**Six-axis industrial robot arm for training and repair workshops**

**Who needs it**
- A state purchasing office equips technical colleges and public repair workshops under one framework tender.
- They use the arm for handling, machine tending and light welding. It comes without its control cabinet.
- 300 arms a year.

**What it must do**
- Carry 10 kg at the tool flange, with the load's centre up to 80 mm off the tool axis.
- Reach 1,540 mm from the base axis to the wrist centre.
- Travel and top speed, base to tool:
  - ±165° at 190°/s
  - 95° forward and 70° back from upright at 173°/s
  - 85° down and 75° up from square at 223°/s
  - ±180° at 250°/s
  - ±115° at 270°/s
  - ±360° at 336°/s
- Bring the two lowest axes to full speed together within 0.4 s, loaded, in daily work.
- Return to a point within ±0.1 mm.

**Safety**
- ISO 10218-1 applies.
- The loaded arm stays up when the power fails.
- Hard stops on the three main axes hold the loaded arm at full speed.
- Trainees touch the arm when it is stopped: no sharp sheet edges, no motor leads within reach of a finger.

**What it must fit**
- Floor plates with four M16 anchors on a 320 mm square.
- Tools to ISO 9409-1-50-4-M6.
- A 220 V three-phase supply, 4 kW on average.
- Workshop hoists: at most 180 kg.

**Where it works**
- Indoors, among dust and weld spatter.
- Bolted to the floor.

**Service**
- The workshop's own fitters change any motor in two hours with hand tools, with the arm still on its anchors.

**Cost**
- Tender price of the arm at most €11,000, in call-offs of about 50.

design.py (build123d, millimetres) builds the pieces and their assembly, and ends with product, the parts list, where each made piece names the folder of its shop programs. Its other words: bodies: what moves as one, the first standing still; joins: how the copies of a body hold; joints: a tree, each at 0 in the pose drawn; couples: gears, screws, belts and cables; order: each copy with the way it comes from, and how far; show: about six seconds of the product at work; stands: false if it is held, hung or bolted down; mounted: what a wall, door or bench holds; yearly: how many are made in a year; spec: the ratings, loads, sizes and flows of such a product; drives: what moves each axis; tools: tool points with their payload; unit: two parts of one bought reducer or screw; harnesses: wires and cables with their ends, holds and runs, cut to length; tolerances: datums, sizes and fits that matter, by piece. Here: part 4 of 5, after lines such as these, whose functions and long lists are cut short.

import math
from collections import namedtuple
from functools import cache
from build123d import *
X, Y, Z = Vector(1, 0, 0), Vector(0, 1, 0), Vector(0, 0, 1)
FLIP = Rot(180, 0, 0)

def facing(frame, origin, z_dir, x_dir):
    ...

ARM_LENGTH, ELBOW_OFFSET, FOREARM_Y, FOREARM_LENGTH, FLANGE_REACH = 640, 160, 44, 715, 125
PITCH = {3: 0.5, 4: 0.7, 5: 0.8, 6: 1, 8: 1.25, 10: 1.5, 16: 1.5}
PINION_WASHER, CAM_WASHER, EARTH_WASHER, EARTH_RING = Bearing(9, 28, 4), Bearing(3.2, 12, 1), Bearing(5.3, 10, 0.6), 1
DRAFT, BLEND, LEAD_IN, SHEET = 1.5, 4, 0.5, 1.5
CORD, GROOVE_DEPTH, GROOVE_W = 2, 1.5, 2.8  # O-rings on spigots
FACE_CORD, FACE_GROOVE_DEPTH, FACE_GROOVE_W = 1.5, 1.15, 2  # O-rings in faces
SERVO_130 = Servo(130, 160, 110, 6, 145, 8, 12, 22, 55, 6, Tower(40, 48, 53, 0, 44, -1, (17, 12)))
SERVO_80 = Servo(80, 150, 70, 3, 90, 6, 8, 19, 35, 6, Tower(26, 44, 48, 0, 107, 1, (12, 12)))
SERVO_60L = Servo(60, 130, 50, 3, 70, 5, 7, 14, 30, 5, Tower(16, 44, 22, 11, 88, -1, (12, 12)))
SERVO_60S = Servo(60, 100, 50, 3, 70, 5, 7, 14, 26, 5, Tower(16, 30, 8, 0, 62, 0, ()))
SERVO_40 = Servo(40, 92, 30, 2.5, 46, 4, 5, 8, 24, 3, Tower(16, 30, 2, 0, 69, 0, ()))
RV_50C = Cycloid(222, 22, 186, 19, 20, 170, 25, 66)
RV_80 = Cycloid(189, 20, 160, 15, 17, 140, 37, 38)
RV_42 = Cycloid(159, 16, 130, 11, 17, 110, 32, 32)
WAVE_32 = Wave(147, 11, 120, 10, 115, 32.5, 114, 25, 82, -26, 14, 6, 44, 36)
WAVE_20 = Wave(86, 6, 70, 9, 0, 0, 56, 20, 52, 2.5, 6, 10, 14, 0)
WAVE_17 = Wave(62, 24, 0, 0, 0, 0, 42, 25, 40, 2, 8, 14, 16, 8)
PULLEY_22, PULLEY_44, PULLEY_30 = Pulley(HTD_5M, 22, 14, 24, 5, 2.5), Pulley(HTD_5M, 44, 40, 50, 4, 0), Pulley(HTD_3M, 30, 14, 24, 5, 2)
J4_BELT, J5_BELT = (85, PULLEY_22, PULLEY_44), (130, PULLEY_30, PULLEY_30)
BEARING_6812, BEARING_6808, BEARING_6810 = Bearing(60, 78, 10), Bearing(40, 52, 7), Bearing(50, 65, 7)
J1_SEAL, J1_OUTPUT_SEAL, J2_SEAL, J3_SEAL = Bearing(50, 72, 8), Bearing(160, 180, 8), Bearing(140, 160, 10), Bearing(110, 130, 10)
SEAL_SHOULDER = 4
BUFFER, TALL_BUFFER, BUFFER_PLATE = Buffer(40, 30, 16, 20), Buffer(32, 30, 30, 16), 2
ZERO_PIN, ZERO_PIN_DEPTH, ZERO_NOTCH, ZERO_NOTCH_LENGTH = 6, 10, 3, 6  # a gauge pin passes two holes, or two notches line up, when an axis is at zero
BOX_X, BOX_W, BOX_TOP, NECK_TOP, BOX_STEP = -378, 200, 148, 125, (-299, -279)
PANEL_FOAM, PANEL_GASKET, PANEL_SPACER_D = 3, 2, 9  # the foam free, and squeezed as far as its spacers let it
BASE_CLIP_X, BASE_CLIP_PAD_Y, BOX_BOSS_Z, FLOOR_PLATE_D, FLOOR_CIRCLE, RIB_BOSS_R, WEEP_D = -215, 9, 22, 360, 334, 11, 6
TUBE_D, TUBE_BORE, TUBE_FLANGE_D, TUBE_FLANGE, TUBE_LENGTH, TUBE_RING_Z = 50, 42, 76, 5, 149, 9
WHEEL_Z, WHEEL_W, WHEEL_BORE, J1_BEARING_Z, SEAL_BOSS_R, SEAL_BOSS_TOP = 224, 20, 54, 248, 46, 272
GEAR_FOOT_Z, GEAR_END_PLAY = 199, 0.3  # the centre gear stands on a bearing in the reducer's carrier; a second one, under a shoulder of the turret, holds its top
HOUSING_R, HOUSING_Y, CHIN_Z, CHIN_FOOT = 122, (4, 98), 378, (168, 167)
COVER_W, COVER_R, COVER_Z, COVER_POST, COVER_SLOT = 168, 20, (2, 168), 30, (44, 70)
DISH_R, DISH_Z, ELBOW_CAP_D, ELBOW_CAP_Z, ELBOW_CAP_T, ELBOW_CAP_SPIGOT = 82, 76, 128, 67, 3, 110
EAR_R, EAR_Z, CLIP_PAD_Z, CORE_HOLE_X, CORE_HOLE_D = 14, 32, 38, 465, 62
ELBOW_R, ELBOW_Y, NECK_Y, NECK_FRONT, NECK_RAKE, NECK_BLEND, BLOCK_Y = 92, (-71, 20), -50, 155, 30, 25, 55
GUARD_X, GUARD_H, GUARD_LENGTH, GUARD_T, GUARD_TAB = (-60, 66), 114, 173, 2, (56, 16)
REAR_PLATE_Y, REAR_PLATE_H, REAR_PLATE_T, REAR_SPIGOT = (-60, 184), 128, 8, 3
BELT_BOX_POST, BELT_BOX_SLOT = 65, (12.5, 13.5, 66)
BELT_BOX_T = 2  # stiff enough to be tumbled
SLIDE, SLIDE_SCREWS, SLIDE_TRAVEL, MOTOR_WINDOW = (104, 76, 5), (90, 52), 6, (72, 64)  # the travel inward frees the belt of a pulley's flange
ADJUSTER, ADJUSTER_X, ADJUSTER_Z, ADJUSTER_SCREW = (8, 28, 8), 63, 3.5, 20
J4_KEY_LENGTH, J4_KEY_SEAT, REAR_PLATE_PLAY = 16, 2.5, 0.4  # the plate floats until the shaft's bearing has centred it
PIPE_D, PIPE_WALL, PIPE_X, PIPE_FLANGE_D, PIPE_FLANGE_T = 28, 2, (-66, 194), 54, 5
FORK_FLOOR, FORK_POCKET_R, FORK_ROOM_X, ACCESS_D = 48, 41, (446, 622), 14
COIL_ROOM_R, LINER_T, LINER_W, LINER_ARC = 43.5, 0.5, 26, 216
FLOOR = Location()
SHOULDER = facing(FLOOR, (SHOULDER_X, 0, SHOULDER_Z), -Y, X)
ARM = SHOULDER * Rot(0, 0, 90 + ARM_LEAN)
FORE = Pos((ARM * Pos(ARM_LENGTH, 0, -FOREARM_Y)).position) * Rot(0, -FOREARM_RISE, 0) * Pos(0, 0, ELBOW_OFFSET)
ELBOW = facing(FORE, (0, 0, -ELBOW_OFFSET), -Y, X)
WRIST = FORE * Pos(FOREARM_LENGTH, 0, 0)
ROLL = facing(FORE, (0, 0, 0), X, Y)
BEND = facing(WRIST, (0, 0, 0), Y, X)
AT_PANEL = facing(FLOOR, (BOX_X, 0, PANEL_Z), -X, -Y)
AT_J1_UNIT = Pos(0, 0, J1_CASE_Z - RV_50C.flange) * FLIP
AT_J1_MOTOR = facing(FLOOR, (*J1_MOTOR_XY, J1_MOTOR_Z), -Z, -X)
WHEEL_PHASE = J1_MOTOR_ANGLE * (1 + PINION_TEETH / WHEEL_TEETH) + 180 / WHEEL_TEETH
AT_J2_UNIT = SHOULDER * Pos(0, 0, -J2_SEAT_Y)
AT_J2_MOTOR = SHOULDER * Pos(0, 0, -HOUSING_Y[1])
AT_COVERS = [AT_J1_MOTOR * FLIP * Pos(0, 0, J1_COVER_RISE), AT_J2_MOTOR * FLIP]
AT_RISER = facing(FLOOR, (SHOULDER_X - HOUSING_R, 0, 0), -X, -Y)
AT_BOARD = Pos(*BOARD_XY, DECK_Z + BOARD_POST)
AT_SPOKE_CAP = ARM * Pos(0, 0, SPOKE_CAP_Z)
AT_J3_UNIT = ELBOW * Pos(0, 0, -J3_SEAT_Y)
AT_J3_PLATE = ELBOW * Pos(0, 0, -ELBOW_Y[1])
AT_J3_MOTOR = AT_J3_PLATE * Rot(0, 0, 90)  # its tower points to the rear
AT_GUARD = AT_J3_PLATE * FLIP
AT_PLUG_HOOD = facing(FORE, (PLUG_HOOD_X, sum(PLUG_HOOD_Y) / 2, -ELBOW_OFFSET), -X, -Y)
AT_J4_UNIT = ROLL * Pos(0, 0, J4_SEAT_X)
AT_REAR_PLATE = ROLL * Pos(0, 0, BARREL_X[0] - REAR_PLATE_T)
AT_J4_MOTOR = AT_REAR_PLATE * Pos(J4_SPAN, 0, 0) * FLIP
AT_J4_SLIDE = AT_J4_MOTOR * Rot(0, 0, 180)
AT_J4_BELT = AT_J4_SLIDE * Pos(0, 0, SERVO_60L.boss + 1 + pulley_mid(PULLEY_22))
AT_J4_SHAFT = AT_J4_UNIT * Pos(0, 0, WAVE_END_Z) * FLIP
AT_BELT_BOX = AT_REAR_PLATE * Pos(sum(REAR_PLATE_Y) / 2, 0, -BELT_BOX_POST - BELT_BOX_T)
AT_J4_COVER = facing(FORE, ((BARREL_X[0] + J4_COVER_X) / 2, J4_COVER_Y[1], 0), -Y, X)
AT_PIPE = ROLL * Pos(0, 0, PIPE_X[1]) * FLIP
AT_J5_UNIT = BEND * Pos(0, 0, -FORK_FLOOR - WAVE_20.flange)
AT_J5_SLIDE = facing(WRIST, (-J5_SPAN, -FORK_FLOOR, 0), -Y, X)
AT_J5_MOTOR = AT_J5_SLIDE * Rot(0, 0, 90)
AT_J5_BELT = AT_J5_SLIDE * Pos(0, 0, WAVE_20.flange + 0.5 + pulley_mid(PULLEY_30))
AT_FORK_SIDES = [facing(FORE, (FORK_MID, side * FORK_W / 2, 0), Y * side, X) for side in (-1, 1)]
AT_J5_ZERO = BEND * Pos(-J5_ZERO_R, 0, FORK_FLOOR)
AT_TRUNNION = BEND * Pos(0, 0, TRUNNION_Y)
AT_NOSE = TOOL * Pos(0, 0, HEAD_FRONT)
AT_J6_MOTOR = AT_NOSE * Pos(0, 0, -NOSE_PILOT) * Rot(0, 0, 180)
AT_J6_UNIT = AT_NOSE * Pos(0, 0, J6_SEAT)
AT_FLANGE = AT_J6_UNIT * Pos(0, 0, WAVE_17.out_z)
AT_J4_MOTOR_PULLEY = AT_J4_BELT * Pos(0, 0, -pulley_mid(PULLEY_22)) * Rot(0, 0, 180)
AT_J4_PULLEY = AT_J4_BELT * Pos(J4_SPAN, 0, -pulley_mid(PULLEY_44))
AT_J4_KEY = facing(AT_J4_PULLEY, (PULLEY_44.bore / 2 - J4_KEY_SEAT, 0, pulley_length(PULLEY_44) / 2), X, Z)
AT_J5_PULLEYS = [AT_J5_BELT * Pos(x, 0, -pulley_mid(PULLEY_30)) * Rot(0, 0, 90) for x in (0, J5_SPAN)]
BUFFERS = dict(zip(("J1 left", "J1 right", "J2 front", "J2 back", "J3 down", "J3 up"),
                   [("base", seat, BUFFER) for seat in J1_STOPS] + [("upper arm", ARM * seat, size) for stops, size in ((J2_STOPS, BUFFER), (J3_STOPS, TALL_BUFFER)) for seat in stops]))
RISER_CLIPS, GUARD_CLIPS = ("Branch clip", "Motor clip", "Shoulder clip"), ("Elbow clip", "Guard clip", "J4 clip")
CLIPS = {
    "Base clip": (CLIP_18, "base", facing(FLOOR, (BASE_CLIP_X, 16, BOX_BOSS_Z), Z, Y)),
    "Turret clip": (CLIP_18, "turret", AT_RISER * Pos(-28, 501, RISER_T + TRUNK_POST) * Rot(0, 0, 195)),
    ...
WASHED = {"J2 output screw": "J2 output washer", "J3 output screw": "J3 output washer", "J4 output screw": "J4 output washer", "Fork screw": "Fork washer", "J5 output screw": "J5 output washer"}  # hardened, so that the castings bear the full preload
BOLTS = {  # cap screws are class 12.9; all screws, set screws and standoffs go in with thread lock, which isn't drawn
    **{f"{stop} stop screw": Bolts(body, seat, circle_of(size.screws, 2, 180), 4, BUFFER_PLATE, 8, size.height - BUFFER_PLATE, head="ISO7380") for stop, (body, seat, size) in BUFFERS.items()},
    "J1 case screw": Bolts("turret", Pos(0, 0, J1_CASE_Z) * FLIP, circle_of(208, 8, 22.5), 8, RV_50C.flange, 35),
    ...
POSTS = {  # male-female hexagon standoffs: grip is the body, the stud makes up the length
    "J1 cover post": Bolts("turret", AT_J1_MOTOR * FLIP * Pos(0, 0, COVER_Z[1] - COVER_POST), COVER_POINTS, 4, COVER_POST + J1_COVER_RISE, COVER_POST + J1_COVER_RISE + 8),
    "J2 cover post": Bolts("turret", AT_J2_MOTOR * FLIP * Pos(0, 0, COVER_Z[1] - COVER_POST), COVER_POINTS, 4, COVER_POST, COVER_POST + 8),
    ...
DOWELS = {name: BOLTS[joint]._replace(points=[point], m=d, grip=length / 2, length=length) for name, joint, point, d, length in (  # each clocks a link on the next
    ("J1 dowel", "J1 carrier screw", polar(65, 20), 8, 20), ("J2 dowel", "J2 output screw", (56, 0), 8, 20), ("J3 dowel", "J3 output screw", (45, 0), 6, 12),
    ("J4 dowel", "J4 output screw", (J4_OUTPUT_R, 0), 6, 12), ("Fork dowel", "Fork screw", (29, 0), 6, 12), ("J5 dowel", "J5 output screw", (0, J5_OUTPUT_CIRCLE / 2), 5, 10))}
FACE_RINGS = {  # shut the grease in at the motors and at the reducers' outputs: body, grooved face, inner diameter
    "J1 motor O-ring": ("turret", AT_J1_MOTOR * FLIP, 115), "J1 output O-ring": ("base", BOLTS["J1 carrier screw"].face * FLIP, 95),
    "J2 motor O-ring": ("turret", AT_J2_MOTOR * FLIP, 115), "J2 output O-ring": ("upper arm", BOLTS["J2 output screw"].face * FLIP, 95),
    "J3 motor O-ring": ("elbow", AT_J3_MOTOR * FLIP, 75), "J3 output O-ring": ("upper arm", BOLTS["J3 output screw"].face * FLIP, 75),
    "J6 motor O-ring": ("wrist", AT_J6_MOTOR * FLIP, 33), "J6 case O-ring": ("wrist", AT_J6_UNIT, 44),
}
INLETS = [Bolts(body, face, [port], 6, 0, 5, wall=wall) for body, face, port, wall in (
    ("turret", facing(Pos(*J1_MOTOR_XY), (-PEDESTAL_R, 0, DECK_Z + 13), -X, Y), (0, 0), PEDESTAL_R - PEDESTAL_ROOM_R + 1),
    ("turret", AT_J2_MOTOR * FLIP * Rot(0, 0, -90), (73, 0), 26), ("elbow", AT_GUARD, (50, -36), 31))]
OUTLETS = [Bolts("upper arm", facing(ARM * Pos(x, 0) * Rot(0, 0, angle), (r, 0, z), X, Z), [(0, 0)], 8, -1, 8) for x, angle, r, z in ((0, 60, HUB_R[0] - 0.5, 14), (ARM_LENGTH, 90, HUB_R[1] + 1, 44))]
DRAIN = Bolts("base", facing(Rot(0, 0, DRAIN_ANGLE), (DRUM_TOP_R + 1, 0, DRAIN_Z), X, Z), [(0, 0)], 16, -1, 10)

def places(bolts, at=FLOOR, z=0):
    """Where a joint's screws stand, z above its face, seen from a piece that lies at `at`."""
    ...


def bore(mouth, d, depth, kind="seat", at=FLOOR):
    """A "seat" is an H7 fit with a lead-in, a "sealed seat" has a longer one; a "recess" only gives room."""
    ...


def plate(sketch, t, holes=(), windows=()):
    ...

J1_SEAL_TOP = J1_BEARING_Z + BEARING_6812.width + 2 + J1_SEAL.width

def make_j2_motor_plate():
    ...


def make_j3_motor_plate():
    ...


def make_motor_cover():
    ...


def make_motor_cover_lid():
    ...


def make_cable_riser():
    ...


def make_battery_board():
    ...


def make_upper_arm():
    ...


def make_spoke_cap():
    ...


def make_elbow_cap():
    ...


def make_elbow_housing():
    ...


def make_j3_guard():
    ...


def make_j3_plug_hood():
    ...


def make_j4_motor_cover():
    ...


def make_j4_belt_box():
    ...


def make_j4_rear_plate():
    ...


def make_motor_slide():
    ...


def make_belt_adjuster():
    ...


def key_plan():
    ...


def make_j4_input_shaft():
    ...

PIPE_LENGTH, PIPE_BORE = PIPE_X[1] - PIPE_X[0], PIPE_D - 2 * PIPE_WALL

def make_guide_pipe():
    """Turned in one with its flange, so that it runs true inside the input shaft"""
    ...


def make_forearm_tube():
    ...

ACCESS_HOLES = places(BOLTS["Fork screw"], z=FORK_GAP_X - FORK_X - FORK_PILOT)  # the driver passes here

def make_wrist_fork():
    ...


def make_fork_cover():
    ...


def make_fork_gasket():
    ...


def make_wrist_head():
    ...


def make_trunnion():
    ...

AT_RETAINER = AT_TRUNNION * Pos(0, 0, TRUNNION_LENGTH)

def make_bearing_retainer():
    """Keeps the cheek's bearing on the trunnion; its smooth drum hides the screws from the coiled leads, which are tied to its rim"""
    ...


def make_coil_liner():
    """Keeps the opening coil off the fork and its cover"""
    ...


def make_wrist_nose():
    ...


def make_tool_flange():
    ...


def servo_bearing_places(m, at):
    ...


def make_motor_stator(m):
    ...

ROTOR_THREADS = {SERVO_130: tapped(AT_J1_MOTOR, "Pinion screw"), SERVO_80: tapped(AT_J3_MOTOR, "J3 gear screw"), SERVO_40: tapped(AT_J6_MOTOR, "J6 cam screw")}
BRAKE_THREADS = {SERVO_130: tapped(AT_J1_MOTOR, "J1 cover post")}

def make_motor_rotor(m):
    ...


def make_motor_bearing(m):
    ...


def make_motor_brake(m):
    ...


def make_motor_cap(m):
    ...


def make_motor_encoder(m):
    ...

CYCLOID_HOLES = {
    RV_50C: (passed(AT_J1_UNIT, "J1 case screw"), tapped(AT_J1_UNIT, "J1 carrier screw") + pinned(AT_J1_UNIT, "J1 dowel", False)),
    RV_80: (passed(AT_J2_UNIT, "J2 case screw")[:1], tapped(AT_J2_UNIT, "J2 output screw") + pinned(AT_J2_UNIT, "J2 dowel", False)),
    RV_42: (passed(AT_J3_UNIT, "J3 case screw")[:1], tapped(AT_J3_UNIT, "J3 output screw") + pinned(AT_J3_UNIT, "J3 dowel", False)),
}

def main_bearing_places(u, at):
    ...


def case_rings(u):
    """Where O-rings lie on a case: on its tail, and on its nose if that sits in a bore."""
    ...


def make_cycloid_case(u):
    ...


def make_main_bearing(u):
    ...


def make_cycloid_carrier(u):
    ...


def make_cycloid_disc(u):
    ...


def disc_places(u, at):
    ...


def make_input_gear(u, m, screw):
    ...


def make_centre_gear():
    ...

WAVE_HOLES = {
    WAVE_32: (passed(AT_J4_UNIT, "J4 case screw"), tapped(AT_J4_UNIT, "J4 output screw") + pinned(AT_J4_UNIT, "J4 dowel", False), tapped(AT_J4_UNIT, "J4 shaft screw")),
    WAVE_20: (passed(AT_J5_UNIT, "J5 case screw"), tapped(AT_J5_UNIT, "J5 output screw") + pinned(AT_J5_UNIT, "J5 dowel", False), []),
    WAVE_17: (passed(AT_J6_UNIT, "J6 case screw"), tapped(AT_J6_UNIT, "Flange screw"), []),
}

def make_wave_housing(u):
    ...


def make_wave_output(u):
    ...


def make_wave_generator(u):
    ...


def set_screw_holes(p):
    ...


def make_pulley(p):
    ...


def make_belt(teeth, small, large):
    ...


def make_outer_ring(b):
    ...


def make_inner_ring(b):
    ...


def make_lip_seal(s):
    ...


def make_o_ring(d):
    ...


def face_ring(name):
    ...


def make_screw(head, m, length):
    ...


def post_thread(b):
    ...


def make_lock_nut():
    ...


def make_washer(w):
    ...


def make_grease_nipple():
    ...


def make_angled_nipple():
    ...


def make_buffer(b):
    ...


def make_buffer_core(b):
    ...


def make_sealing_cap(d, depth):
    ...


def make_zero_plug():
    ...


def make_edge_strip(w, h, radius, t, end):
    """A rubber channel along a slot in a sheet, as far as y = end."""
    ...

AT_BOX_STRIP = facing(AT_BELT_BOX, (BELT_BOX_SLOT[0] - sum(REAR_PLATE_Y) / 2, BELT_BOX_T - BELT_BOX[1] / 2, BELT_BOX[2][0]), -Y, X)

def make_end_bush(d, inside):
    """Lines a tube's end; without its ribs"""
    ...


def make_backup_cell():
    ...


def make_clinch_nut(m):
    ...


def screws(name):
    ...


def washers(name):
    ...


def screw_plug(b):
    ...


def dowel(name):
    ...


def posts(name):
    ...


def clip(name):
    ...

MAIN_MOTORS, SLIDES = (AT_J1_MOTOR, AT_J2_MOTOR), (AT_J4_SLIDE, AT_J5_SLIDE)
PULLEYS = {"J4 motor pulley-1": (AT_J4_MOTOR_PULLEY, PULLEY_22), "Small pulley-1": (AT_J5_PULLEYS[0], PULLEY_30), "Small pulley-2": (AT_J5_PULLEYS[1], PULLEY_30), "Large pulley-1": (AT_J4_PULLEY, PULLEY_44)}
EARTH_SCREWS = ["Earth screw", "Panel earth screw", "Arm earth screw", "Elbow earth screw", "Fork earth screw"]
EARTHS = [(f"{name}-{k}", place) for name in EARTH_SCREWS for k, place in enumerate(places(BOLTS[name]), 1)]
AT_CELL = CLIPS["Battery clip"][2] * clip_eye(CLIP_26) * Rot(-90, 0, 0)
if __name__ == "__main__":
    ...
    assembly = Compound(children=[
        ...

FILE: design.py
        Pos(0, 0, WHEEL_Z) * Rot(0, 0, WHEEL_PHASE) * make_centre_gear(),  # J1 centre gear-1
        Pos(0, 0, J1_BEARING_Z) * make_outer_ring(BEARING_6812),  # J1 bearing outer ring-1
        Pos(0, 0, J1_BEARING_Z) * make_inner_ring(BEARING_6812),  # J1 bearing inner ring-1
        Pos(0, 0, GEAR_FOOT_Z) * make_outer_ring(BEARING_6812),  # J1 lower bearing outer ring-1
        Pos(0, 0, GEAR_FOOT_Z) * make_inner_ring(BEARING_6812),  # J1 lower bearing inner ring-1
        Pos(0, 0, J1_SEAL_TOP) * FLIP * make_lip_seal(J1_SEAL),  # J1 lip seal-1
        AT_J1_UNIT * Pos(0, 0, RV_50C.nose) * FLIP * make_lip_seal(J1_OUTPUT_SEAL),  # J1 output seal-1
        SHOULDER * Pos(0, 0, -HOUSING_Y[0] - SEAL_SHOULDER) * FLIP * make_lip_seal(J2_SEAL),  # J2 lip seal-1
        ELBOW * Pos(0, 0, -ELBOW_Y[0] - SEAL_SHOULDER) * FLIP * make_lip_seal(J3_SEAL),  # J3 lip seal-1
        AT_J2_MOTOR * make_j2_motor_plate(),  # J2 motor plate-1
        AT_J3_PLATE * make_j3_motor_plate(),  # J3 motor plate-1
        AT_J2_MOTOR * make_input_gear(RV_80, SERVO_130, "J2 gear screw"),  # J2 input gear-1
        AT_J3_MOTOR * make_input_gear(RV_42, SERVO_80, "J3 gear screw"),  # J3 input gear-1
        *[at * make_motor_cover() for at in AT_COVERS],  # Motor cover
        *[at * Pos(0, 0, COVER_Z[1]) * make_motor_cover_lid() for at in AT_COVERS],  # Motor cover lid
        AT_RISER * make_cable_riser(),  # Cable riser-1
        AT_BOARD * make_battery_board(),  # Battery board-1
        AT_CELL * make_backup_cell(),  # Backup cell-1
        ARM * make_upper_arm(),  # Upper arm-1
        AT_SPOKE_CAP * make_spoke_cap(),  # Spoke cap-1
        ARM * Pos(ARM_LENGTH, 0, ELBOW_CAP_Z) * make_elbow_cap(),  # Elbow cap-1
        ARM * Pos(CORE_HOLE_X, 0, CLIP_PAD_Z) * FLIP * make_sealing_cap(CORE_HOLE_D, 8),  # Core hole cap-1
        FORE * make_elbow_housing(),  # Elbow housing-1
        AT_GUARD * make_j3_guard(),  # J3 guard-1
        AT_PLUG_HOOD * make_j3_plug_hood(),  # J3 plug hood-1
        AT_REAR_PLATE * make_j4_rear_plate(),  # J4 rear plate-1
        AT_BELT_BOX * make_j4_belt_box(),  # J4 belt box-1
        AT_J4_COVER * make_j4_motor_cover(),  # J4 motor cover-1
        AT_J4_SHAFT * make_j4_input_shaft(),  # J4 input shaft-1
        AT_REAR_PLATE * make_outer_ring(BEARING_6808),  # J4 bearing outer ring-1
        AT_REAR_PLATE * make_inner_ring(BEARING_6808),  # J4 bearing inner ring-1
        AT_PIPE * make_guide_pipe(),  # Guide pipe-1
        *[AT_PIPE * end * make_end_bush(PIPE_D, PIPE_BORE) for end in (FLIP, Pos(0, 0, PIPE_LENGTH))],  # Pipe bush
        AT_BOX_STRIP * make_edge_strip(BELT_BOX_SLOT[1], 2 * BELT_BOX_SLOT[2], 5, BELT_BOX_T, -REAR_PLATE_T - 2),  # Box edge strip-1
        *[at * make_motor_slide() for at in SLIDES],  # Motor slide
        *[at * Pos(ADJUSTER_X, 0, 0) * make_belt_adjuster() for at in SLIDES],  # Belt adjuster
        *[facing(at, (SLIDE[0] / 2 + ADJUSTER_SCREW, 0, ADJUSTER_Z), X, Z) * make_screw("ISO4017", 3, ADJUSTER_SCREW) for at in SLIDES],  # Tension screw
        *[facing(at, (ADJUSTER_X + ADJUSTER[0] / 2, 0, ADJUSTER_Z), X, Z) * make_lock_nut() for at in SLIDES],  # Lock nut
        AT_J4_MOTOR_PULLEY * make_pulley(PULLEY_22),  # J4 motor pulley-1
        *[at * make_pulley(PULLEY_30) for at in AT_J5_PULLEYS],  # Small pulley
        AT_J4_PULLEY * make_pulley(PULLEY_44),  # Large pulley-1
        AT_J4_KEY * plate(key_plan(), PULLEY_44.key),  # J4 key-1
        *[at * hole * make_screw("ISO4026", 3, 5) for at, p in PULLEYS.values() for hole in set_screw_holes(p)[0].places],  # Set screw
        AT_J4_BELT * make_belt(*J4_BELT),  # J4 belt-1
        AT_J5_BELT * make_belt(*J5_BELT),  # J5 belt-1
        FORE * make_forearm_tube(),  # Forearm tube-1
        FORE * make_wrist_fork(),  # Wrist fork-1
        *[at * make_fork_gasket() for at in AT_FORK_SIDES],  # Fork gasket
        *[at * make_fork_cover() for at in AT_FORK_SIDES],  # Fork cover
        *[at * make_sealing_cap(ACCESS_D, 5) for at in ACCESS_HOLES],  # Access cap
        AT_J5_ZERO * make_zero_plug(),  # Zero plug-1
        WRIST * make_wrist_head(),  # Wrist head-1
        AT_TRUNNION * make_trunnion(),  # Trunnion-1
        AT_RETAINER * make_bearing_retainer(),  # Bearing retainer-1
        BEND * Pos(0, 0, FORK_FLOOR) * make_coil_liner(),  # Coil liner-1
        BEND * Pos(0, 0, FORK_FLOOR) * FLIP * make_outer_ring(BEARING_6810),  # J5 bearing outer ring-1
        BEND * Pos(0, 0, FORK_FLOOR) * FLIP * make_inner_ring(BEARING_6810),  # J5 bearing inner ring-1
        AT_NOSE * make_wrist_nose(),  # Wrist nose-1
        AT_FLANGE * make_tool_flange(),  # Tool flange-1
        AT_J1_UNIT * make_cycloid_case(RV_50C),  # J1 reducer case-1
        AT_J1_UNIT * make_cycloid_carrier(RV_50C),  # J1 reducer carrier-1
        *[at * make_cycloid_disc(RV_50C) for at in disc_places(RV_50C, AT_J1_UNIT)],  # J1 reducer disc
        *[at * make_main_bearing(RV_50C) for at in main_bearing_places(RV_50C, AT_J1_UNIT)],  # J1 main bearing
        *[AT_J1_UNIT * Pos(0, 0, z) * make_o_ring(RV_50C.pilot) for z in case_rings(RV_50C)],  # J1 O-ring
        face_ring("J1 motor O-ring"),  # J1 motor O-ring-1
        face_ring("J1 output O-ring"),  # J1 output O-ring-1
        AT_J2_UNIT * make_cycloid_case(RV_80),  # J2 reducer case-1
        AT_J2_UNIT * make_cycloid_carrier(RV_80),  # J2 reducer carrier-1
        *[at * make_cycloid_disc(RV_80) for at in disc_places(RV_80, AT_J2_UNIT)],  # J2 reducer disc
        *[at * make_main_bearing(RV_80) for at in main_bearing_places(RV_80, AT_J2_UNIT)],  # J2 main bearing
        *[AT_J2_UNIT * Pos(0, 0, z) * make_o_ring(RV_80.pilot) for z in case_rings(RV_80)],  # J2 O-ring
        face_ring("J2 motor O-ring"),  # J2 motor O-ring-1
        face_ring("J2 output O-ring"),  # J2 output O-ring-1
        AT_J3_UNIT * make_cycloid_case(RV_42),  # J3 reducer case-1
        AT_J3_UNIT * make_cycloid_carrier(RV_42),  # J3 reducer carrier-1
        *[at * make_cycloid_disc(RV_42) for at in disc_places(RV_42, AT_J3_UNIT)],  # J3 reducer disc
        *[at * make_main_bearing(RV_42) for at in main_bearing_places(RV_42, AT_J3_UNIT)],  # J3 main bearing
        *[AT_J3_UNIT * Pos(0, 0, z) * make_o_ring(RV_42.pilot) for z in case_rings(RV_42)],  # J3 O-ring
        face_ring("J3 motor O-ring"),  # J3 motor O-ring-1
        face_ring("J3 output O-ring"),  # J3 output O-ring-1
        AT_J4_UNIT * make_wave_housing(WAVE_32),  # J4 reducer housing-1
        AT_J4_UNIT * make_wave_output(WAVE_32),  # J4 reducer output-1
        AT_J4_UNIT * make_wave_generator(WAVE_32),  # J4 wave generator-1
        AT_J5_UNIT * make_wave_housing(WAVE_20),  # J5 reducer housing-1
        AT_J5_UNIT * make_wave_output(WAVE_20),  # J5 reducer output-1
        AT_J5_UNIT * Rot(0, 0, -90) * make_wave_generator(WAVE_20),  # J5 wave generator-1
        AT_J6_UNIT * make_wave_housing(WAVE_17),  # J6 reducer housing-1
        AT_J6_UNIT * make_wave_output(WAVE_17),  # J6 reducer output-1
        AT_J6_UNIT * Rot(0, 0, 180) * make_wave_generator(WAVE_17),  # J6 wave generator-1
        AT_J6_UNIT * Pos(0, 0, WAVE_17.cam_z + WAVE_17.cam_w) * make_washer(CAM_WASHER),  # J6 cam washer-1
        face_ring("J6 motor O-ring"),  # J6 motor O-ring-1
        face_ring("J6 case O-ring"),  # J6 case O-ring-1
        *[at * make_motor_stator(SERVO_130) for at in MAIN_MOTORS],  # Main motor stator
        *[at * make_motor_rotor(SERVO_130) for at in MAIN_MOTORS],  # Main motor rotor
        *[at * make_motor_brake(SERVO_130) for at in MAIN_MOTORS],  # Main motor brake
        *[at * make_motor_encoder(SERVO_130) for at in MAIN_MOTORS],  # Main motor encoder
        *[at * make_motor_cap(SERVO_130) for at in MAIN_MOTORS],  # Main motor cap
        *[place * make_motor_bearing(SERVO_130) for at in MAIN_MOTORS for place in servo_bearing_places(SERVO_130, at)],  # Main motor bearing
        AT_J3_MOTOR * make_motor_stator(SERVO_80),  # J3 motor stator-1
        AT_J3_MOTOR * make_motor_rotor(SERVO_80),  # J3 motor rotor-1
        AT_J3_MOTOR * make_motor_brake(SERVO_80),  # J3 motor brake-1
        AT_J3_MOTOR * make_motor_encoder(SERVO_80),  # J3 motor encoder-1
        AT_J3_MOTOR * make_motor_cap(SERVO_80),  # J3 motor cap-1
        *[place * make_motor_bearing(SERVO_80) for place in servo_bearing_places(SERVO_80, AT_J3_MOTOR)],  # J3 motor bearing
        AT_J4_MOTOR * make_motor_stator(SERVO_60L),  # J4 motor stator-1
        AT_J4_MOTOR * make_motor_rotor(SERVO_60L),  # J4 motor rotor-1
        AT_J4_MOTOR * make_motor_brake(SERVO_60L),  # J4 motor brake-1
        AT_J4_MOTOR * make_motor_encoder(SERVO_60L),  # J4 motor encoder-1
        AT_J4_MOTOR * make_motor_cap(SERVO_60L),  # J4 motor cap-1
        *[place * make_motor_bearing(SERVO_60L) for place in servo_bearing_places(SERVO_60L, AT_J4_MOTOR)],  # J4 motor bearing
        AT_J5_MOTOR * make_motor_stator(SERVO_60S),  # J5 motor stator-1
        AT_J5_MOTOR * make_motor_rotor(SERVO_60S),  # J5 motor rotor-1
        AT_J5_MOTOR * make_motor_brake(SERVO_60S),  # J5 motor brake-1
        AT_J5_MOTOR * make_motor_encoder(SERVO_60S),  # J5 motor encoder-1
        AT_J5_MOTOR * make_motor_cap(SERVO_60S),  # J5 motor cap-1
        *[place * make_motor_bearing(SERVO_60S) for place in servo_bearing_places(SERVO_60S, AT_J5_MOTOR)],  # J5 motor bearing
        AT_J6_MOTOR * make_motor_stator(SERVO_40),  # J6 motor stator-1
        AT_J6_MOTOR * make_motor_rotor(SERVO_40),  # J6 motor rotor-1
        AT_J6_MOTOR * make_motor_brake(SERVO_40),  # J6 motor brake-1
        AT_J6_MOTOR * make_motor_encoder(SERVO_40),  # J6 motor encoder-1
        AT_J6_MOTOR * make_motor_cap(SERVO_40),  # J6 motor cap-1
        *[place * make_motor_bearing(SERVO_40) for place in servo_bearing_places(SERVO_40, AT_J6_MOTOR)],  # J6 motor bearing
        *[seat * make_buffer(size) for _, seat, size in BUFFERS.values() if size is BUFFER],  # Stop buffer
        *[seat * make_buffer_core(size) for _, seat, size in BUFFERS.values() if size is BUFFER],  # Buffer core
        *[seat * make_buffer(size) for _, seat, size in BUFFERS.values() if size is TALL_BUFFER],  # Tall buffer
        *[seat * make_buffer_core(size) for _, seat, size in BUFFERS.values() if size is TALL_BUFFER],  # Tall buffer core
        *[places(b)[0] * make_grease_nipple() for b in INLETS[::2]],  # Grease nipple
        places(INLETS[1])[0] * make_angled_nipple(),  # Angled grease nipple-1
        *[screw_plug(b) for b in OUTLETS],  # Grease plug
        screw_plug(DRAIN),  # Drain plug-1
        *[place * make_washer(EARTH_WASHER) for _, place in EARTHS],  # Earth washer
        *washers("J2 output screw"),  # J2 output washer
        *washers("J3 output screw"),  # J3 output washer
        *washers("J4 output screw"),  # J4 output washer
        *washers("Fork screw"),  # Fork washer
        *washers("J5 output screw"),  # J5 output washer
        *[at * FLIP * make_clinch_nut(4) for at in places(BOLTS["J4 cover screw"], z=-SHEET)],  # Cover nut
        *[at * FLIP * make_clinch_nut(5) for at in [CLIPS[name][2] * Pos(0, 0, -GUARD_T) for name in GUARD_CLIPS] + places(POSTS["Plug hood stay"], z=-GUARD_T)],  # Guard nut
        clip("Base clip"),  # Base clip-1
        clip("Turret clip"),  # Turret clip-1
        clip("Shoulder clip"),  # Shoulder clip-1
        clip("Branch clip"),  # Branch clip-1
        clip("Motor clip"),  # Motor clip-1
        clip("Deck clip"),  # Deck clip-1
        clip("Battery clip"),  # Battery clip-1
        clip("Lower arm clip"),  # Lower arm clip-1
        clip("Upper arm clip"),  # Upper arm clip-1
        clip("Elbow clip"),  # Elbow clip-1
        clip("Guard clip"),  # Guard clip-1
        clip("J4 clip"),  # J4 clip-1
        clip("Pipe clip"),  # Pipe clip-1
        clip("Fork clip"),  # Fork clip-1
        clip("Cheek clip"),  # Cheek clip-1
        dowel("J1 dowel"),  # J1 dowel-1
        dowel("J2 dowel"),  # J2 dowel-1
        dowel("J3 dowel"),  # J3 dowel-1
        dowel("J4 dowel"),  # J4 dowel-1
        dowel("Fork dowel"),  # Fork dowel-1
        dowel("J5 dowel"),  # J5 dowel-1
        *posts("J1 cover post"),  # J1 cover post
        *posts("J2 cover post"),  # J2 cover post
        *posts("Board post"),  # Board post
        *posts("Plug hood post"),  # Plug hood post
        *posts("Plug hood stay"),  # Plug hood stay
        *posts("Belt box post"),  # Belt box post
        *posts("Pipe clip post"),  # Pipe clip post
        *posts("Fork clip post"),  # Fork clip post
        *posts("Trunk post"),  # Trunk post
        *screws("J1 left stop screw"),  # J1 left stop screw
        *screws("J1 right stop screw"),  # J1 right stop screw
        *screws("J2 front stop screw"),  # J2 front stop screw
        *screws("J2 back stop screw"),  # J2 back stop screw
        *screws("J3 down stop screw"),  # J3 down stop screw
        *screws("J3 up stop screw"),  # J3 up stop screw
        *screws("J1 case screw"),  # J1 case screw
        *screws("J1 carrier screw"),  # J1 carrier screw
        *screws("Centre tube screw"),  # Centre tube screw
        *screws("Floor plate screw"),  # Floor plate screw
        *screws("Panel screw"),  # Panel screw
        *screws("Socket screw"),  # Socket screw
        *screws("Earth screw"),  # Earth screw
        *screws("Panel earth screw"),  # Panel earth screw
        *screws("J1 motor screw"),  # J1 motor screw
        *screws("Pinion screw"),  # Pinion screw
        *screws("J2 case screw"),  # J2 case screw
        *screws("J2 motor screw"),  # J2 motor screw
        *screws("J2 gear screw"),  # J2 gear screw
        *screws("J3 gear screw"),  # J3 gear screw
        *screws("J1 cover screw"),  # J1 cover screw
        *screws("J2 cover screw"),  # J2 cover screw
        *screws("Hood screw"),  # Hood screw
        *screws("Riser screw"),  # Riser screw
        *screws("Board screw"),  # Board screw
        *screws("J2 output screw"),  # J2 output screw
        *screws("Arm earth screw"),  # Arm earth screw
        *screws("Spoke cap screw"),  # Spoke cap screw
        *screws("J3 output screw"),  # J3 output screw
        *screws("Elbow cap screw"),  # Elbow cap screw
        *screws("Elbow earth screw"),  # Elbow earth screw
        *screws("J3 case screw"),  # J3 case screw
        *screws("J3 motor screw"),  # J3 motor screw
        *screws("Guard screw"),  # Guard screw
        *screws("Plug hood screw"),  # Plug hood screw
        *screws("Stay screw"),  # Stay screw
        *screws("J4 case screw"),  # J4 case screw
        *screws("J4 shaft screw"),  # J4 shaft screw
        *screws("Rear plate screw"),  # Rear plate screw
        *screws("J4 slide screw"),  # J4 slide screw
        *screws("J4 motor screw"),  # J4 motor screw
        *screws("J4 adjuster screw"),  # J4 adjuster screw
        *screws("J4 cover screw"),  # J4 cover screw
        *screws("Belt box screw"),  # Belt box screw
        *screws("Pipe screw"),  # Pipe screw
        *screws("J4 output screw"),  # J4 output screw
        *screws("Fork screw"),  # Fork screw
        *screws("Fork earth screw"),  # Fork earth screw
        *screws("J5 case screw"),  # J5 case screw
        *screws("J5 slide screw"),  # J5 slide screw
        *screws("J5 motor screw"),  # J5 motor screw
        *screws("J5 adjuster screw"),  # J5 adjuster screw
        *screws("Belt cover screw"),  # Belt cover screw
        *screws("Cable cover screw"),  # Cable cover screw
        *screws("J5 output screw"),  # J5 output screw
        *screws("Trunnion screw"),  # Trunnion screw
        *screws("Nose screw"),  # Nose screw
        *screws("J6 motor screw"),  # J6 motor screw
        *screws("J6 cam screw"),  # J6 cam screw
        *screws("J6 case screw"),  # J6 case screw
        *screws("Flange screw"),  # Flange screw
        *screws("Base clip screw"),  # Base clip screw
        *screws("Turret clip screw"),  # Turret clip screw
        *screws("Shoulder clip screw"),  # Shoulder clip screw
        *screws("Branch clip screw"),  # Branch clip screw
        *screws("Motor clip screw"),  # Motor clip screw
        *screws("Deck clip screw"),  # Deck clip screw
        *screws("Battery clip screw"),  # Battery clip screw
        *screws("Lower arm clip screw"),  # Lower arm clip screw
        *screws("Upper arm clip screw"),  # Upper arm clip screw
        *screws("Elbow clip screw"),  # Elbow clip screw
        *screws("Guard clip screw"),  # Guard clip screw
        *screws("J4 clip screw"),  # J4 clip screw
        *screws("Pipe clip screw"),  # Pipe clip screw
        *screws("Fork clip screw"),  # Fork clip screw
        *screws("Cheek clip screw"),  # Cheek clip screw
    ])

# ================================================================ product
ORANGE, GREY = "#c85f00 paint", "#686865 paint"
CAST, BAR, STEEL_SHEET, STEEL_PLATE = "aluminium A356", "aluminium 6061-T6", "steel DC01", "mild steel S235"  # the foundry heat-treats the castings to T6, which is no step here
MADE = {
    "Base": ("ductile iron", GREY), "Floor plate": (STEEL_SHEET, GREY), "Connector panel": (STEEL_PLATE, GREY), "Panel gasket": ("foam", "black foam"), "Centre tube": ("steel C45", "blackened steel"),
    "Turret": (CAST, ORANGE), "Turret hood": (CAST, ORANGE), "J1 pinion": ("case-hardening steel 16MnCr5", "steel"), "J2 motor plate": (BAR, ORANGE), "J3 motor plate": (BAR, ORANGE),
    "Motor cover": (STEEL_SHEET, GREY), "Motor cover lid": (STEEL_SHEET, GREY), "Cable riser": (STEEL_PLATE, GREY), "Battery board": ("FR4", "green plastic"),
    "Upper arm": (CAST, ORANGE), "Spoke cap": (BAR, ORANGE), "Elbow cap": (BAR, ORANGE),
    "Elbow housing": (CAST, ORANGE), "J3 guard": (STEEL_SHEET, GREY), "J3 plug hood": (STEEL_SHEET, GREY), "J4 rear plate": (BAR, GREY), "J4 belt box": (STEEL_SHEET, GREY), "J4 motor cover": (STEEL_SHEET, GREY),
    "J4 input shaft": ("steel C45", "blackened steel"), "Guide pipe": (BAR, "aluminium"), "Motor slide": (STEEL_PLATE, "zinc steel"), "Belt adjuster": (BAR, "aluminium"),
    "Forearm tube": (CAST, ORANGE), "Wrist fork": (CAST, ORANGE), "Fork cover": (BAR, GREY), "Fork gasket": ("foam", "black foam"),
    "Wrist head": (CAST, ORANGE), "Trunnion": ("steel C45", "blackened steel"), "Wrist nose": (BAR, ORANGE), "Tool flange": ("steel C45", "nickel"), "Bearing retainer": (BAR, "aluminium"),
}
MOTORS = {  # pieces' name: servo, watts, N m, brake N m, grams
    "Main motor": (SERVO_130, 2000, 9.55, 13.7, 8400), "J3 motor": (SERVO_80, 1000, 3.18, 3.8, 3500), "J4 motor": (SERVO_60L, 400, 1.27, 1.5, 1700),
    "J5 motor": (SERVO_60S, 200, 0.64, 0.64, 1200), "J6 motor": (SERVO_40, 100, 0.32, 0.32, 540),
}
RATIO = {"J1": 32.5, "J2": 101, "J3": 105, "J4": 50, "J5": 80, "J6": 50}
CYCLOIDS = {"J1": (RV_50C, "hollow, size 50C", 490, 14600), "J2": (RV_80, "size 80N", 784, 9300), "J3": (RV_42, "size 42N", 412, 6300)}  # N m, grams
WAVES = {"J4": (WAVE_32, "hollow shaft unit size 32", 76, 4300), "J5": (WAVE_20, "flat input shaft unit size 20", 34, 760), "J6": (WAVE_17, "compact unit size 17", 16, 460)}


def point(place):
    return [round(v, 3) for v in place.position]


def way(place, axis=Z):
    return [round(v, 6) for v in (place * Pos(axis)).position - place.position]


def bought(name, material, finish, grams, holes=(), stud=None, **more):
    threads = [{"male": False, "d": h.d, "pitch": PITCH[h.d], "from": point(p), "to": point(p * Pos(0, 0, -h.depth))} for h in holes if h.kind != "dowel" for p in h.places]
    threads += [{"male": True, "d": stud.m, "pitch": PITCH[stud.m], "from": [0, 0, 0], "to": [0, 0, stud.grip - stud.length]}] if stud else []
    return {"bought": name, "material": material, "finish": finish, "grams": round(grams, 1), **({"threads": threads} if threads else {}), **more}

def bought_pieces():
    pieces = {name: {"bought": f"{b.head} M{b.m}x{b.length}", "finish": "blackened steel"} for name, b in BOLTS.items()}
    pieces |= {name: bought(f"diamond dowel pin {b.m} x {b.length}, hardened and ground, shank p6, head f6", "hardened steel", "ground steel", 0.005 * b.m**2 * b.length) for name, b in DOWELS.items()}
    pieces |= {washer: bought(f"hardened plain washer for M{BOLTS[name].m}, 300 HV, to ISO 7089", "hardened steel", "blackened steel", 0.0036 * BOLTS[name].m**3) for name, washer in WASHED.items()}
    for name, paint in (("Elbow cap screw", ORANGE), ("Spoke cap screw", ORANGE), ("J4 output screw", ORANGE), ("Nose screw", ORANGE), ("Stay screw", GREY)):
        pieces[name]["finish"] = paint
    pieces |= {name: {"bought": f"ORING {d}x{FACE_CORD}"} for name, (_, _, d) in FACE_RINGS.items()}
    for name, b in POSTS.items():
        pieces[name] = bought(f"male-female hexagon standoff M{b.m} x {b.grip} + {b.length - b.grip}, steel", "steel", "zinc steel", 0.08 * b.m * b.grip, bore(Pos(0, 0, b.grip), b.m, post_thread(b)), b)
    for name, (size, _, _) in CLIPS.items():
        pieces[name] = bought(f"cable clamp, P-clip {size.d} mm, rubber-lined steel", "steel", "zinc steel", 0.7 * size.d)
    for name, (m, watts, torque, brake, grams) in MOTORS.items():
        unit = f"AC servo motor, frame {m.frame}, 220 V, {watts} W, {torque} N m, with 24 V holding brake {brake} N m and 17-bit multi-turn absolute encoder, shaft seal" + f", for short spells at {3000 if m is SERVO_130 else 4200} rpm" * (m is not SERVO_40) + ", ordered with four M4 holes in its rear face" * (m in BRAKE_THREADS)
        for part, material, finish, share, holes in (("stator", "aluminium", GREY, 0.544, []), ("rotor", "steel", "bright steel", 0.22, ROTOR_THREADS.get(m, [])), ("bearing", "bearing steel", "ground steel", 0.008, []),
                                                     ("brake", "steel", "dark grey paint", 0.19, BRAKE_THREADS.get(m, [])), ("encoder", "FR4", "green plastic", 0.01, []), ("cap", "PBT", "black plastic", 0.02, [])):
            pieces[f"{name} {part}"] = bought(unit, material, finish, share * grams, holes)
    for j, (u, size, torque, grams) in CYCLOIDS.items():
        unit = f"two-stage cycloidal reducer, {size}, {RATIO[j]} to 1, {torque} N m, with angular contact main bearings" + ", centre gear and its built-in ball bearing" * (u is RV_50C)
        gear = 0.15 if j == "J1" else 0.03
        for part, finish, share, holes in (("reducer case", "blackened steel", 0.3, []), ("reducer carrier", "bright steel", 0.49 - gear, CYCLOID_HOLES[u][1]), ("reducer disc", "grey steel", 0.08, []), ("main bearing", "ground steel", 0.025, []),
                                           ("centre gear" if j == "J1" else "input gear", "grey steel", gear, [])):
            pieces[f"{j} {part}"] = bought(unit, "hardened alloy steel", finish, share * grams, holes)
        if u is RV_50C:
            pieces |= {f"J1 lower bearing {ring} ring": bought(unit, "bearing steel", "ground steel", 52) for ring in ("outer", "inner")}
        pieces[f"{j} O-ring"] = {"bought": f"ORING {u.pilot - 2 * GROOVE_DEPTH:g}x{CORD}"}
    for j, (u, size, torque, grams) in WAVES.items():
        unit = f"strain wave reducer, {size}, {RATIO[j]} to 1, {torque} N m, sealed, with crossed roller bearing"
        for part, finish, share, holes in zip(("reducer housing", "reducer output", "wave generator"), ("grey steel", "bright steel", "ground steel"), (0.58, 0.3, 0.12), ([], *WAVE_HOLES[u][1:])):
            pieces[f"{j} {part}"] = bought(unit, "alloy steel", finish, share * grams, holes)
    for j, code, b, grams in (("J1", "6812", BEARING_6812, 104), ("J4", "6808-2RS C3", BEARING_6808, 33), ("J5", "6810-2RS", BEARING_6810, 52)):  # J4's has both rings pressed, so the larger clearance
        for ring in ("outer", "inner"):
            pieces[f"{j} bearing {ring} ring"] = bought(f"thin section ball bearing {code}, {b.bore} x {b.od} x {b.width}", "bearing steel", "ground steel", grams / 2)
    for name, s, grams in (("J1 lip seal", J1_SEAL, 37), ("J1 output seal", J1_OUTPUT_SEAL, 95), ("J2 lip seal", J2_SEAL, 100), ("J3 lip seal", J3_SEAL, 80)):
        pieces[name] = bought(f"rotary shaft seal {s.bore} x {s.od} x {s.width}, type A, nbr", "rubber", "black rubber", grams)
    for name, p, grams in (("J4 motor pulley", PULLEY_22, 38), ("Small pulley", PULLEY_30, 22), ("Large pulley", PULLEY_44, 120)):
        pieces[name] = bought(f"timing pulley HTD {p.belt.pitch}M, {p.teeth} teeth, {p.belt.width} mm belt, bore {p.bore} with keyway", "aluminium", "aluminium", grams, set_screw_holes(p))
    for j, (teeth, p, _) in (("J4", J4_BELT), ("J5", J5_BELT)):
        pitch, width = p.belt[:2]
        pieces[f"{j} belt"] = bought(f"timing belt HTD {pitch}M, {pitch} mm pitch, {width} wide, endless, {pitch * teeth} long, {teeth} teeth", "rubber", "black rubber", 0.00075 * pitch**2 * width * teeth, flexible=True)
    for block, core, b, grams in (("Stop buffer", "Buffer core", BUFFER, (19, 18)), ("Tall buffer", "Tall buffer core", TALL_BUFFER, (29, 15))):
        buffer = f"stop buffer {b.length} x {b.width} x {b.height}, polyurethane 92 Shore A bonded on a steel plate, two holes for M4"
        pieces |= {block: bought(buffer, "polyurethane", "black rubber", grams[0]), core: bought(buffer, "steel", "blackened steel", grams[1])}
    return pieces | {
        "Power socket": bought("heavy-duty bulkhead socket, size 16B, two levers, 40 crimp contacts, 500 V 16 A", "aluminium", "grey paint", 260),
        "Signal socket": bought("heavy-duty bulkhead socket, size 16B, two levers, 40 crimp contacts, 250 V 10 A, coded", "aluminium", "grey paint", 240),
        "Backup cell": bought("lithium thionyl chloride primary cell, size C, 3.6 V 8.5 Ah, sleeved, with fuse and leads", "steel", "blue plastic", 55),
        "Grease nipple": bought("grease nipple M6, DIN 71412 A, straight", "steel", "zinc steel", 3, stud=INLETS[0]),
        "Angled grease nipple": bought("grease nipple M6, DIN 71412 C, 90 degrees", "steel", "zinc steel", 8, stud=INLETS[1]),
        "Grease plug": bought("hexagon socket screw plug M8, with thread sealant", "steel", "zinc steel", 3, stud=OUTLETS[0]._replace(grip=0)),
        "Drain plug": bought("hexagon socket screw plug M16 x 1.5, DIN 906", "steel", "zinc steel", 12, stud=DRAIN._replace(grip=0)),
        "Earth washer": bought("toothed contact washer for M5, DIN 6797 A", "spring steel", "zinc steel", 0.3),
        "J6 cam washer": bought("hardened end washer 3.2 x 12 x 1, 45 HRC", "hardened steel", "blackened steel", 0.8),
        "J4 key": bought(f"parallel key DIN 6885 A {PULLEY_44.key} x {PULLEY_44.key} x {J4_KEY_LENGTH}", "steel", "bright steel", 1.9),
        "Tube bush": bought(f"ribbed cable end bush for tube {TUBE_D} x 4, polyethylene", "HDPE", "black plastic", 3),
        "Core hole cap": bought(f"rubber-covered sealing cap {CORE_HOLE_D} x 8", "rubber", "black rubber", 24),
        "Access cap": bought(f"rubber-covered sealing cap {ACCESS_D} x 5", "rubber", "black rubber", 1),
        "Zero plug": bought(f"push-in blanking plug with a head, for a {ZERO_PIN} mm hole, nbr", "rubber", "black rubber", 0.3),
        "Panel spacer": bought(f"spacer ring 5.3 x {PANEL_SPACER_D} x {PANEL_GASKET}, steel", "steel", "zinc steel", 0.7),
        "Pipe bush": bought(f"ribbed cable end bush for tube {PIPE_D} x {PIPE_WALL}, polyethylene", "HDPE", "black plastic", 2),
        "Coil liner": bought(f"polyester insulating film, strip {LINER_W} x {LINER_T}, {math.radians(LINER_ARC) * COIL_ROOM_R:.0f} long", "PET", "white plastic", 3),
        "Box edge strip": bought(f"edge protector strip for {BELT_BOX_T} mm sheet, EPDM, 120 long", "rubber", "black rubber", 1.5),
        "Pinion washer": bought("hardened end washer 9 x 28 x 4, 45 HRC", "hardened steel", "blackened steel", 17),
        "Tube O-ring": {"bought": f"ORING {TUBE_D - 2 * GROOVE_DEPTH:g}x{CORD}"},
        "Tension screw": {"bought": f"ISO4017 M3x{ADJUSTER_SCREW}"}, "Lock nut": {"bought": "ISO4032 M3"}, "Set screw": {"bought": "ISO4026 M3x5"},
        "Cover nut": {"bought": "CLINCH M4"}, "Guard nut": {"bought": "CLINCH M5"},
    }


def each(name, count=None, first=1):
    return [f"{name}-{first + k}" for k in range(count or len((BOLTS | POSTS | DOWELS)[name].points))]


def one(*names):
    return [name if name[-1].isdigit() and name[-2] == "-" else f"{name}-1" for name in names]


def motor(j):
    """The copies of an axis's motor: rotor, stator, and the rest of its fixed parts."""
    name, k = ("Main motor", int(j[1])) if j in ("J1", "J2") else (f"{j} motor", 1)
    return [f"{name} {part}-{k}" for part in ("rotor", "stator", "brake", "encoder", "cap")] + each(f"{name} bearing", 2, 2 * k - 1)


def case_of(j):
    return one(f"{j} reducer case") + each(f"{j} main bearing", 2)


def carrier_of(j):
    return one(f"{j} reducer carrier") + each(f"{j} reducer disc", 2)


def wave_of(j):
    return one(f"{j} reducer housing", f"{j} reducer output", f"{j} wave generator")


def rings_of(j):
    return one(f"{j} bearing outer ring", f"{j} bearing inner ring")


def buffer_of(*numbers):
    copies = [*zip(each("Stop buffer", 4), each("Buffer core", 4)), *zip(each("Tall buffer", 2), each("Tall buffer core", 2))]
    return [copy for k in numbers for copy in copies[k - 1]]


def slide_of(k):
    return [f"{name}-{k}" for name in ("Motor slide", "Belt adjuster", "Tension screw", "Lock nut")]


BODIES = {
    "base": one("Base", "Floor plate", "Panel gasket", "Connector panel", "Power socket", "Signal socket", "Centre tube", "Tube O-ring", "Drain plug", "J1 lower bearing outer ring") + each("Tube bush", 2) + each("Panel spacer", 6) + buffer_of(1, 2) + carrier_of("J1"),
    "turret": one("Turret", "Turret hood", "J1 bearing outer ring", "J1 lip seal", "J1 output seal", "J2 lip seal", "J1 O-ring", "J2 O-ring", "J2 O-ring-2", "J2 motor plate", "Cable riser", "Battery board", "Backup cell")
    + case_of("J1") + case_of("J2") + motor("J1")[1:] + motor("J2")[1:] + each("Motor cover", 2) + each("Motor cover lid", 2) + one("Grease nipple", "Angled grease nipple"),
    "upper arm": one("Upper arm", "Spoke cap", "Elbow cap", "Core hole cap") + each("Grease plug", 2) + buffer_of(3, 4, 5, 6) + carrier_of("J2") + carrier_of("J3"),
    "elbow": one("Elbow housing", "J3 lip seal", "J3 O-ring", "J3 O-ring-2", "J3 motor plate", "J3 guard", "Box edge strip", "J3 plug hood", "J4 rear plate", "J4 belt box", "J4 motor cover", "J4 bearing outer ring", "J4 reducer housing", "J4 belt")
    + case_of("J3") + motor("J3")[1:] + motor("J4")[1:] + slide_of(1) + one("Grease nipple-2") + each("Cover nut", 2) + each("Guard nut", 4),
    "forearm": one("Forearm tube", "Wrist fork", "Guide pipe", "J4 reducer output", "J5 reducer housing", "J5 bearing outer ring", "J5 belt", "Coil liner", "Zero plug")
    + motor("J5")[1:] + slide_of(2) + each("Fork cover", 2) + each("Fork gasket", 2) + each("Access cap", 4) + each("Pipe bush", 2),
    "wrist": one("Wrist head", "Trunnion", "Bearing retainer", "Wrist nose", "J5 reducer output", "J5 bearing inner ring", "J6 reducer housing") + motor("J6")[1:],
    "flange": one("Tool flange", "J6 reducer output"),
    "J1 rotor": motor("J1")[:1] + one("J1 pinion", "Pinion washer"), "J1 gear": one("J1 centre gear", "J1 bearing inner ring", "J1 lower bearing inner ring"),
    "J2 rotor": motor("J2")[:1] + one("J2 input gear"), "J3 rotor": motor("J3")[:1] + one("J3 input gear"),
    "J4 rotor": motor("J4")[:1] + one("J4 motor pulley") + each("Set screw", 2),
    "J4 input": one("J4 wave generator", "J4 input shaft", "J4 bearing inner ring", "Large pulley", "J4 key") + each("Set screw", 2, 7),
    "J5 rotor": motor("J5")[:1] + one("Small pulley-1") + each("Set screw", 2, 3), "J5 input": one("J5 wave generator", "Small pulley-2") + each("Set screw", 2, 5),
    "J6 rotor": motor("J6")[:1] + one("J6 wave generator", "J6 cam washer"),
}


def fasteners_on(body):
    return [copy for name, b in (BOLTS | POSTS | DOWELS).items() if b.body == body for copy in each(name)] + [f"{name}-1" for name in CLIPS if CLIPS[name][1] == body]


def washers_on(body):
    under_earths = [f"Earth washer-{k}" for k, (screw, _) in enumerate(EARTHS, 1) if screw in fasteners_on(body)]
    return under_earths + [copy for name, washer in WASHED.items() if BOLTS[name].body == body for copy in each(washer, len(each(name)))]


def face_rings_on(body):
    return [f"{name}-1" for name in FACE_RINGS if FACE_RINGS[name][0] == body]


def hinge(name, on, moves, place, limits=None):
    return {"name": name, "type": "hinge", "on": on, "moves": moves, "at": point(place), "axis": way(place), **({"range": limits} if limits else {})}


def put(copies, place, travel):
    """These come down the place's z."""
    return {"put": copies, "from": way(place), "travel": travel}


def drive(*joints):
    steps = []
    for name in joints:
        b = (BOLTS | POSTS)[name]
        if name == "J4 output screw":  # its washers drop into their notches from the side
            steps += [{"put": each(WASHED[name], 2, 2 * k + 1), "path": [way(b.face, Z * 10), way(b.face * Rot(0, 0, 90 * k), X * 60)]} for k in range(4)]
        elif name in WASHED:
            steps += [put(each(WASHED[name], len(b.points)), b.face, b.length + b.sunk + 15)]
        steps += [put(each(name), b.face, b.length + b.sunk + 2 if name in BOLTS else 12)]
    return steps


def in_box(copy):
    """Goes in by the base's window, and down."""
    return {"put": [copy], "path": [[0, 0, 30], [BOX_X - BASE_CLIP_X - 20, 0, 0]]}


def earth_steps(*screws):
    """A toothed washer, and the screw over a wire's ring."""
    return [in_box(copy) if screw in each("Earth screw") else put([copy], place, 12) for k, (screw, place) in enumerate(EARTHS, 1) if screw in screws for copy in (f"Earth washer-{k}", screw)]


def buffer_steps(*numbers):
    return [step for k, (stop, (_, seat, _)) in enumerate(BUFFERS.items(), 1) if k in numbers for step in (put(buffer_of(k), seat, 20), *drive(f"{stop} stop screw"))]


def fix(*clips, travel=12):
    return [step for name in clips for step in (put(one(name), CLIPS[name][2], travel), *drive(f"{name} screw"))]


def group(name, steps, place, travel):
    return [{"group": name, "steps": steps}, put([f"@{name}"], place, travel)]


def cycloid_steps(j, unit, nipple):
    """Seal, reducer, motor plate and motor of the shoulder or the elbow; the input gear goes in on the motor's shaft."""
    back = unit * FLIP
    return [put(one(f"{j} lip seal"), back, 100), *group(f"{j} reducer", [{"put": case_of(j) + carrier_of(j)}, put(one(f"{j} O-ring"), back, 60), put(one(f"{j} O-ring-2"), unit, 60)], back, 130),
            put(one(f"{j} motor plate"), back, 70), *drive(f"{j} case screw"), put(one(nipple, f"{j} motor O-ring"), back, 15),
            *group(f"{j} drive", [{"put": motor(j)}, put(one(f"{j} input gear"), unit, 60), *drive(f"{j} gear screw")], back, 120), *drive(f"{j} motor screw")]


def cover_steps(k, at_motor):
    back = at_motor * FLIP
    return [*drive(f"J{k} cover post"), *group(f"J{k} cover", [{"put": [f"Motor cover-{k}"]}, put([f"Motor cover lid-{k}"], back, 20)], back, 180), *drive(f"J{k} cover screw")]


def adjuster_steps(j, k, slide):
    along = facing(slide, (0, 0, 0), X, Y)
    screw = group(f"{j} tension screw", [{"put": [f"Tension screw-{k}"]}, put([f"Lock nut-{k}"], along * FLIP, 20)], along, 20)
    return [*group(f"{j} adjuster", [{"put": [f"Belt adjuster-{k}"]}, *screw], slide, 30), *drive(f"{j} adjuster screw")]


def pulley_steps(name):
    k, (at, size) = list(PULLEYS).index(name), PULLEYS[name]
    return group(f"pulley {k + 1}", [{"put": [name]}] + [put([f"Set screw-{2 * k + i + 1}"], at * hole, 8) for i, hole in enumerate(set_screw_holes(size)[0].places)], at, 30)


def belt_step(j):
    return {"put": one(f"{j} belt"), "in_place": "wound"}  # laid over the pulleys while the slide stands inward


BELOW, BEHIND = FLIP, ROLL * FLIP
ORDER = [
    {"group": "pedestal", "steps": [
        {"put": one("Turret")}, put(one("J1 lip seal"), BELOW, 130),
        *group("J1 reducer", [{"put": case_of("J1") + carrier_of("J1") + rings_of("J1 lower") + one("J1 centre gear")}, put(rings_of("J1"), FLOOR, 20), put(one("J1 O-ring"), FLOOR, 70), put(one("J1 output seal"), BELOW, 20)], BELOW, 120), *drive("J1 case screw"),
        *group("foot", [{"put": one("Base")}, put(one("J1 output O-ring", "J1 dowel"), FLOOR, 20), put(one("Drain plug"), DRAIN.face, 15), *buffer_steps(1, 2)], BELOW, 40), *drive("J1 carrier screw"),
        *group("centre tube", [{"put": one("Centre tube")}, put(one("Tube O-ring"), FLOOR, 150), put(one("Tube bush"), BELOW, 12)], BELOW, 290), *drive("Centre tube screw"),
        put(one("Floor plate"), BELOW, 20), *drive("Floor plate screw")]},
    {"put": ["@pedestal"]},
    put(one("Grease nipple"), INLETS[0].face, 15), put(one("J1 motor O-ring", "Tube bush-2"), FLOOR, 15), put(one("Cable riser"), AT_RISER, 20), *drive("Riser screw", "Trunk post"),
    *group("J1 drive", [{"put": motor("J1")}, put(one("J1 pinion"), BELOW, 60), put(one("Pinion washer"), BELOW, 60), put(each("Pinion screw"), BELOW, 70)], FLOOR, 120), *drive("J1 motor screw"), *cover_steps(1, AT_J1_MOTOR),
    *cycloid_steps("J2", AT_J2_UNIT, "Angled grease nipple"), *cover_steps(2, AT_J2_MOTOR),
    *drive("Board post"), put(one("Battery board"), FLOOR, 20), *drive("Board screw"),
    *group("battery", [{"put": one("Battery clip")}, put(one("Backup cell"), AT_CELL, 50)], FLOOR, 30), *drive("Battery clip screw"),
    *group("upper arm", [{"put": one("Upper arm")}, put(one("Core hole cap", "J2 output O-ring", "J3 output O-ring", "J2 dowel", "J3 dowel"), ARM * FLIP, 20), *buffer_steps(3, 4, 5, 6),
                         *[put([f"Grease plug-{k}"], b.face, 15) for k, b in enumerate(OUTLETS, 1)]], ARM, 40), *drive("J2 output screw"),
    *group("elbow", [
        {"put": one("Elbow housing")}, *cycloid_steps("J3", AT_J3_UNIT, "Grease nipple-2"),
        *group("guard", [{"put": one("J3 guard")}, *[put([f"Guard nut-{k}"], CLIPS[name][2] * FLIP, 10) for k, name in enumerate(GUARD_CLIPS, 1)]], BEHIND, 150), *drive("Guard screw"),
        *group("J4 reducer", [{"put": wave_of("J4")}, put(one("J4 input shaft"), BEHIND, 20), *drive("J4 shaft screw")], ROLL, 240), *drive("J4 case screw"),
        put(one("J4 rear plate"), BEHIND, 40), put(rings_of("J4"), BEHIND, 50), *drive("Rear plate screw"), put(one("J4 key"), AT_J4_KEY, 10), *pulley_steps("Large pulley-1"),
        put(one("Motor slide"), BEHIND, 20), *drive("J4 slide screw"), *group("J4 drive", [{"put": motor("J4")}, *pulley_steps("J4 motor pulley-1")], ROLL, 50), *drive("J4 motor screw"),
        *adjuster_steps("J4", 1, AT_J4_SLIDE), belt_step("J4"), *drive("Belt box post", "Pipe clip post", "Plug hood post")], ARM * FLIP, 40),
    *drive("J3 output screw"),
    *group("forearm", [{"put": one("Forearm tube")}, put(one("J4 dowel"), BEHIND, 25),
                       *group("guide pipe", [{"put": one("Guide pipe")}, put(one("Pipe bush"), ROLL, 12), put(one("Pipe bush-2"), BEHIND, 12)], BEHIND, 30), *drive("Pipe screw")], ROLL, 280), *drive("J4 output screw"),
    *group("fork", [{"put": one("Wrist fork")}, put(one("Fork dowel"), BEHIND, 15)], ROLL, 40), *drive("Fork screw"), put(each("Access cap", 4), ROLL, 10),
    {"group": "head", "steps": [{"put": one("Wrist head")}, put(one("J5 dowel"), BEND * FLIP, 15)]},
    {"put": ["@head"], "path": [way(BEND, Z * 0.5), way(ROLL, Z * 120)]},  # it goes in along the left cheek, for its dowel to pass the right one
    *group("J5 reducer", [{"put": wave_of("J5")}, *pulley_steps("Small pulley-2")], BEND * FLIP, 40), *drive("J5 case screw", "J5 output screw"),
    put(one("Trunnion"), BEND, 40), put(rings_of("J5"), BEND, 30), put(one("Bearing retainer"), BEND, 30), *drive("Trunnion screw"), put(one("Coil liner"), BEND, 30),
    put(one("Motor slide-2"), AT_J5_SLIDE, 30), *drive("J5 slide screw"), *group("J5 drive", [{"put": motor("J5")}, *pulley_steps("Small pulley-1")], BEND, 150), *drive("J5 motor screw"),
    *adjuster_steps("J5", 2, AT_J5_SLIDE), belt_step("J5"), *drive("Fork clip post"),
    *group("J6 drive", [{"put": one("Wrist nose")}, put(one("J6 motor O-ring"), BEHIND, 10), put(motor("J6"), BEHIND, 40), *drive("J6 motor screw"), put(one("J6 wave generator", "J6 case O-ring"), ROLL, 40), put(one("J6 cam washer"), ROLL, 20), *drive("J6 cam screw"),
                        put(wave_of("J6")[:2], ROLL, 30), *drive("J6 case screw")], ROLL, 110), *drive("Nose screw"),
    put(one("Tool flange"), ROLL, 20), *drive("Flange screw"),
    in_box("Base clip-1"), in_box("Base clip screw-1"), *fix("Turret clip", *RISER_CLIPS, "Deck clip", "Lower arm clip", "Upper arm clip", *GUARD_CLIPS[:2], "Pipe clip"),
    *[{"put": [copy], "path": [way(FORE, Z * 22), way(FORE, Y * 160)]} for copy in one("J4 clip", "J4 clip screw")], *fix("Fork clip", "Cheek clip", travel=85),  # the harnesses are laid by now, and each clip closes round them
    *earth_steps(*each("Earth screw"), *one(*EARTH_SCREWS[2:])),
    put(one("Panel gasket"), AT_PANEL, 20), put(each("Panel spacer", 6), AT_PANEL, 10), *group("panel", [{"put": one("Connector panel")}, put(one("Power socket", "Signal socket"), AT_PANEL, 30), *drive("Socket screw"), *earth_steps("Panel earth screw-1")], AT_PANEL, 30), *drive("Panel screw"),
    {"put": one("Turret hood"), "path": [[0, 0, 2], [-42, 0, 39], [0, -260, 0]]}, put(each("Hood screw"), FLOOR, 125), put(one("Spoke cap"), ARM, 60), *drive("Spoke cap screw"),
    put(one("Elbow cap"), ARM, 40), *drive("Elbow cap screw"),
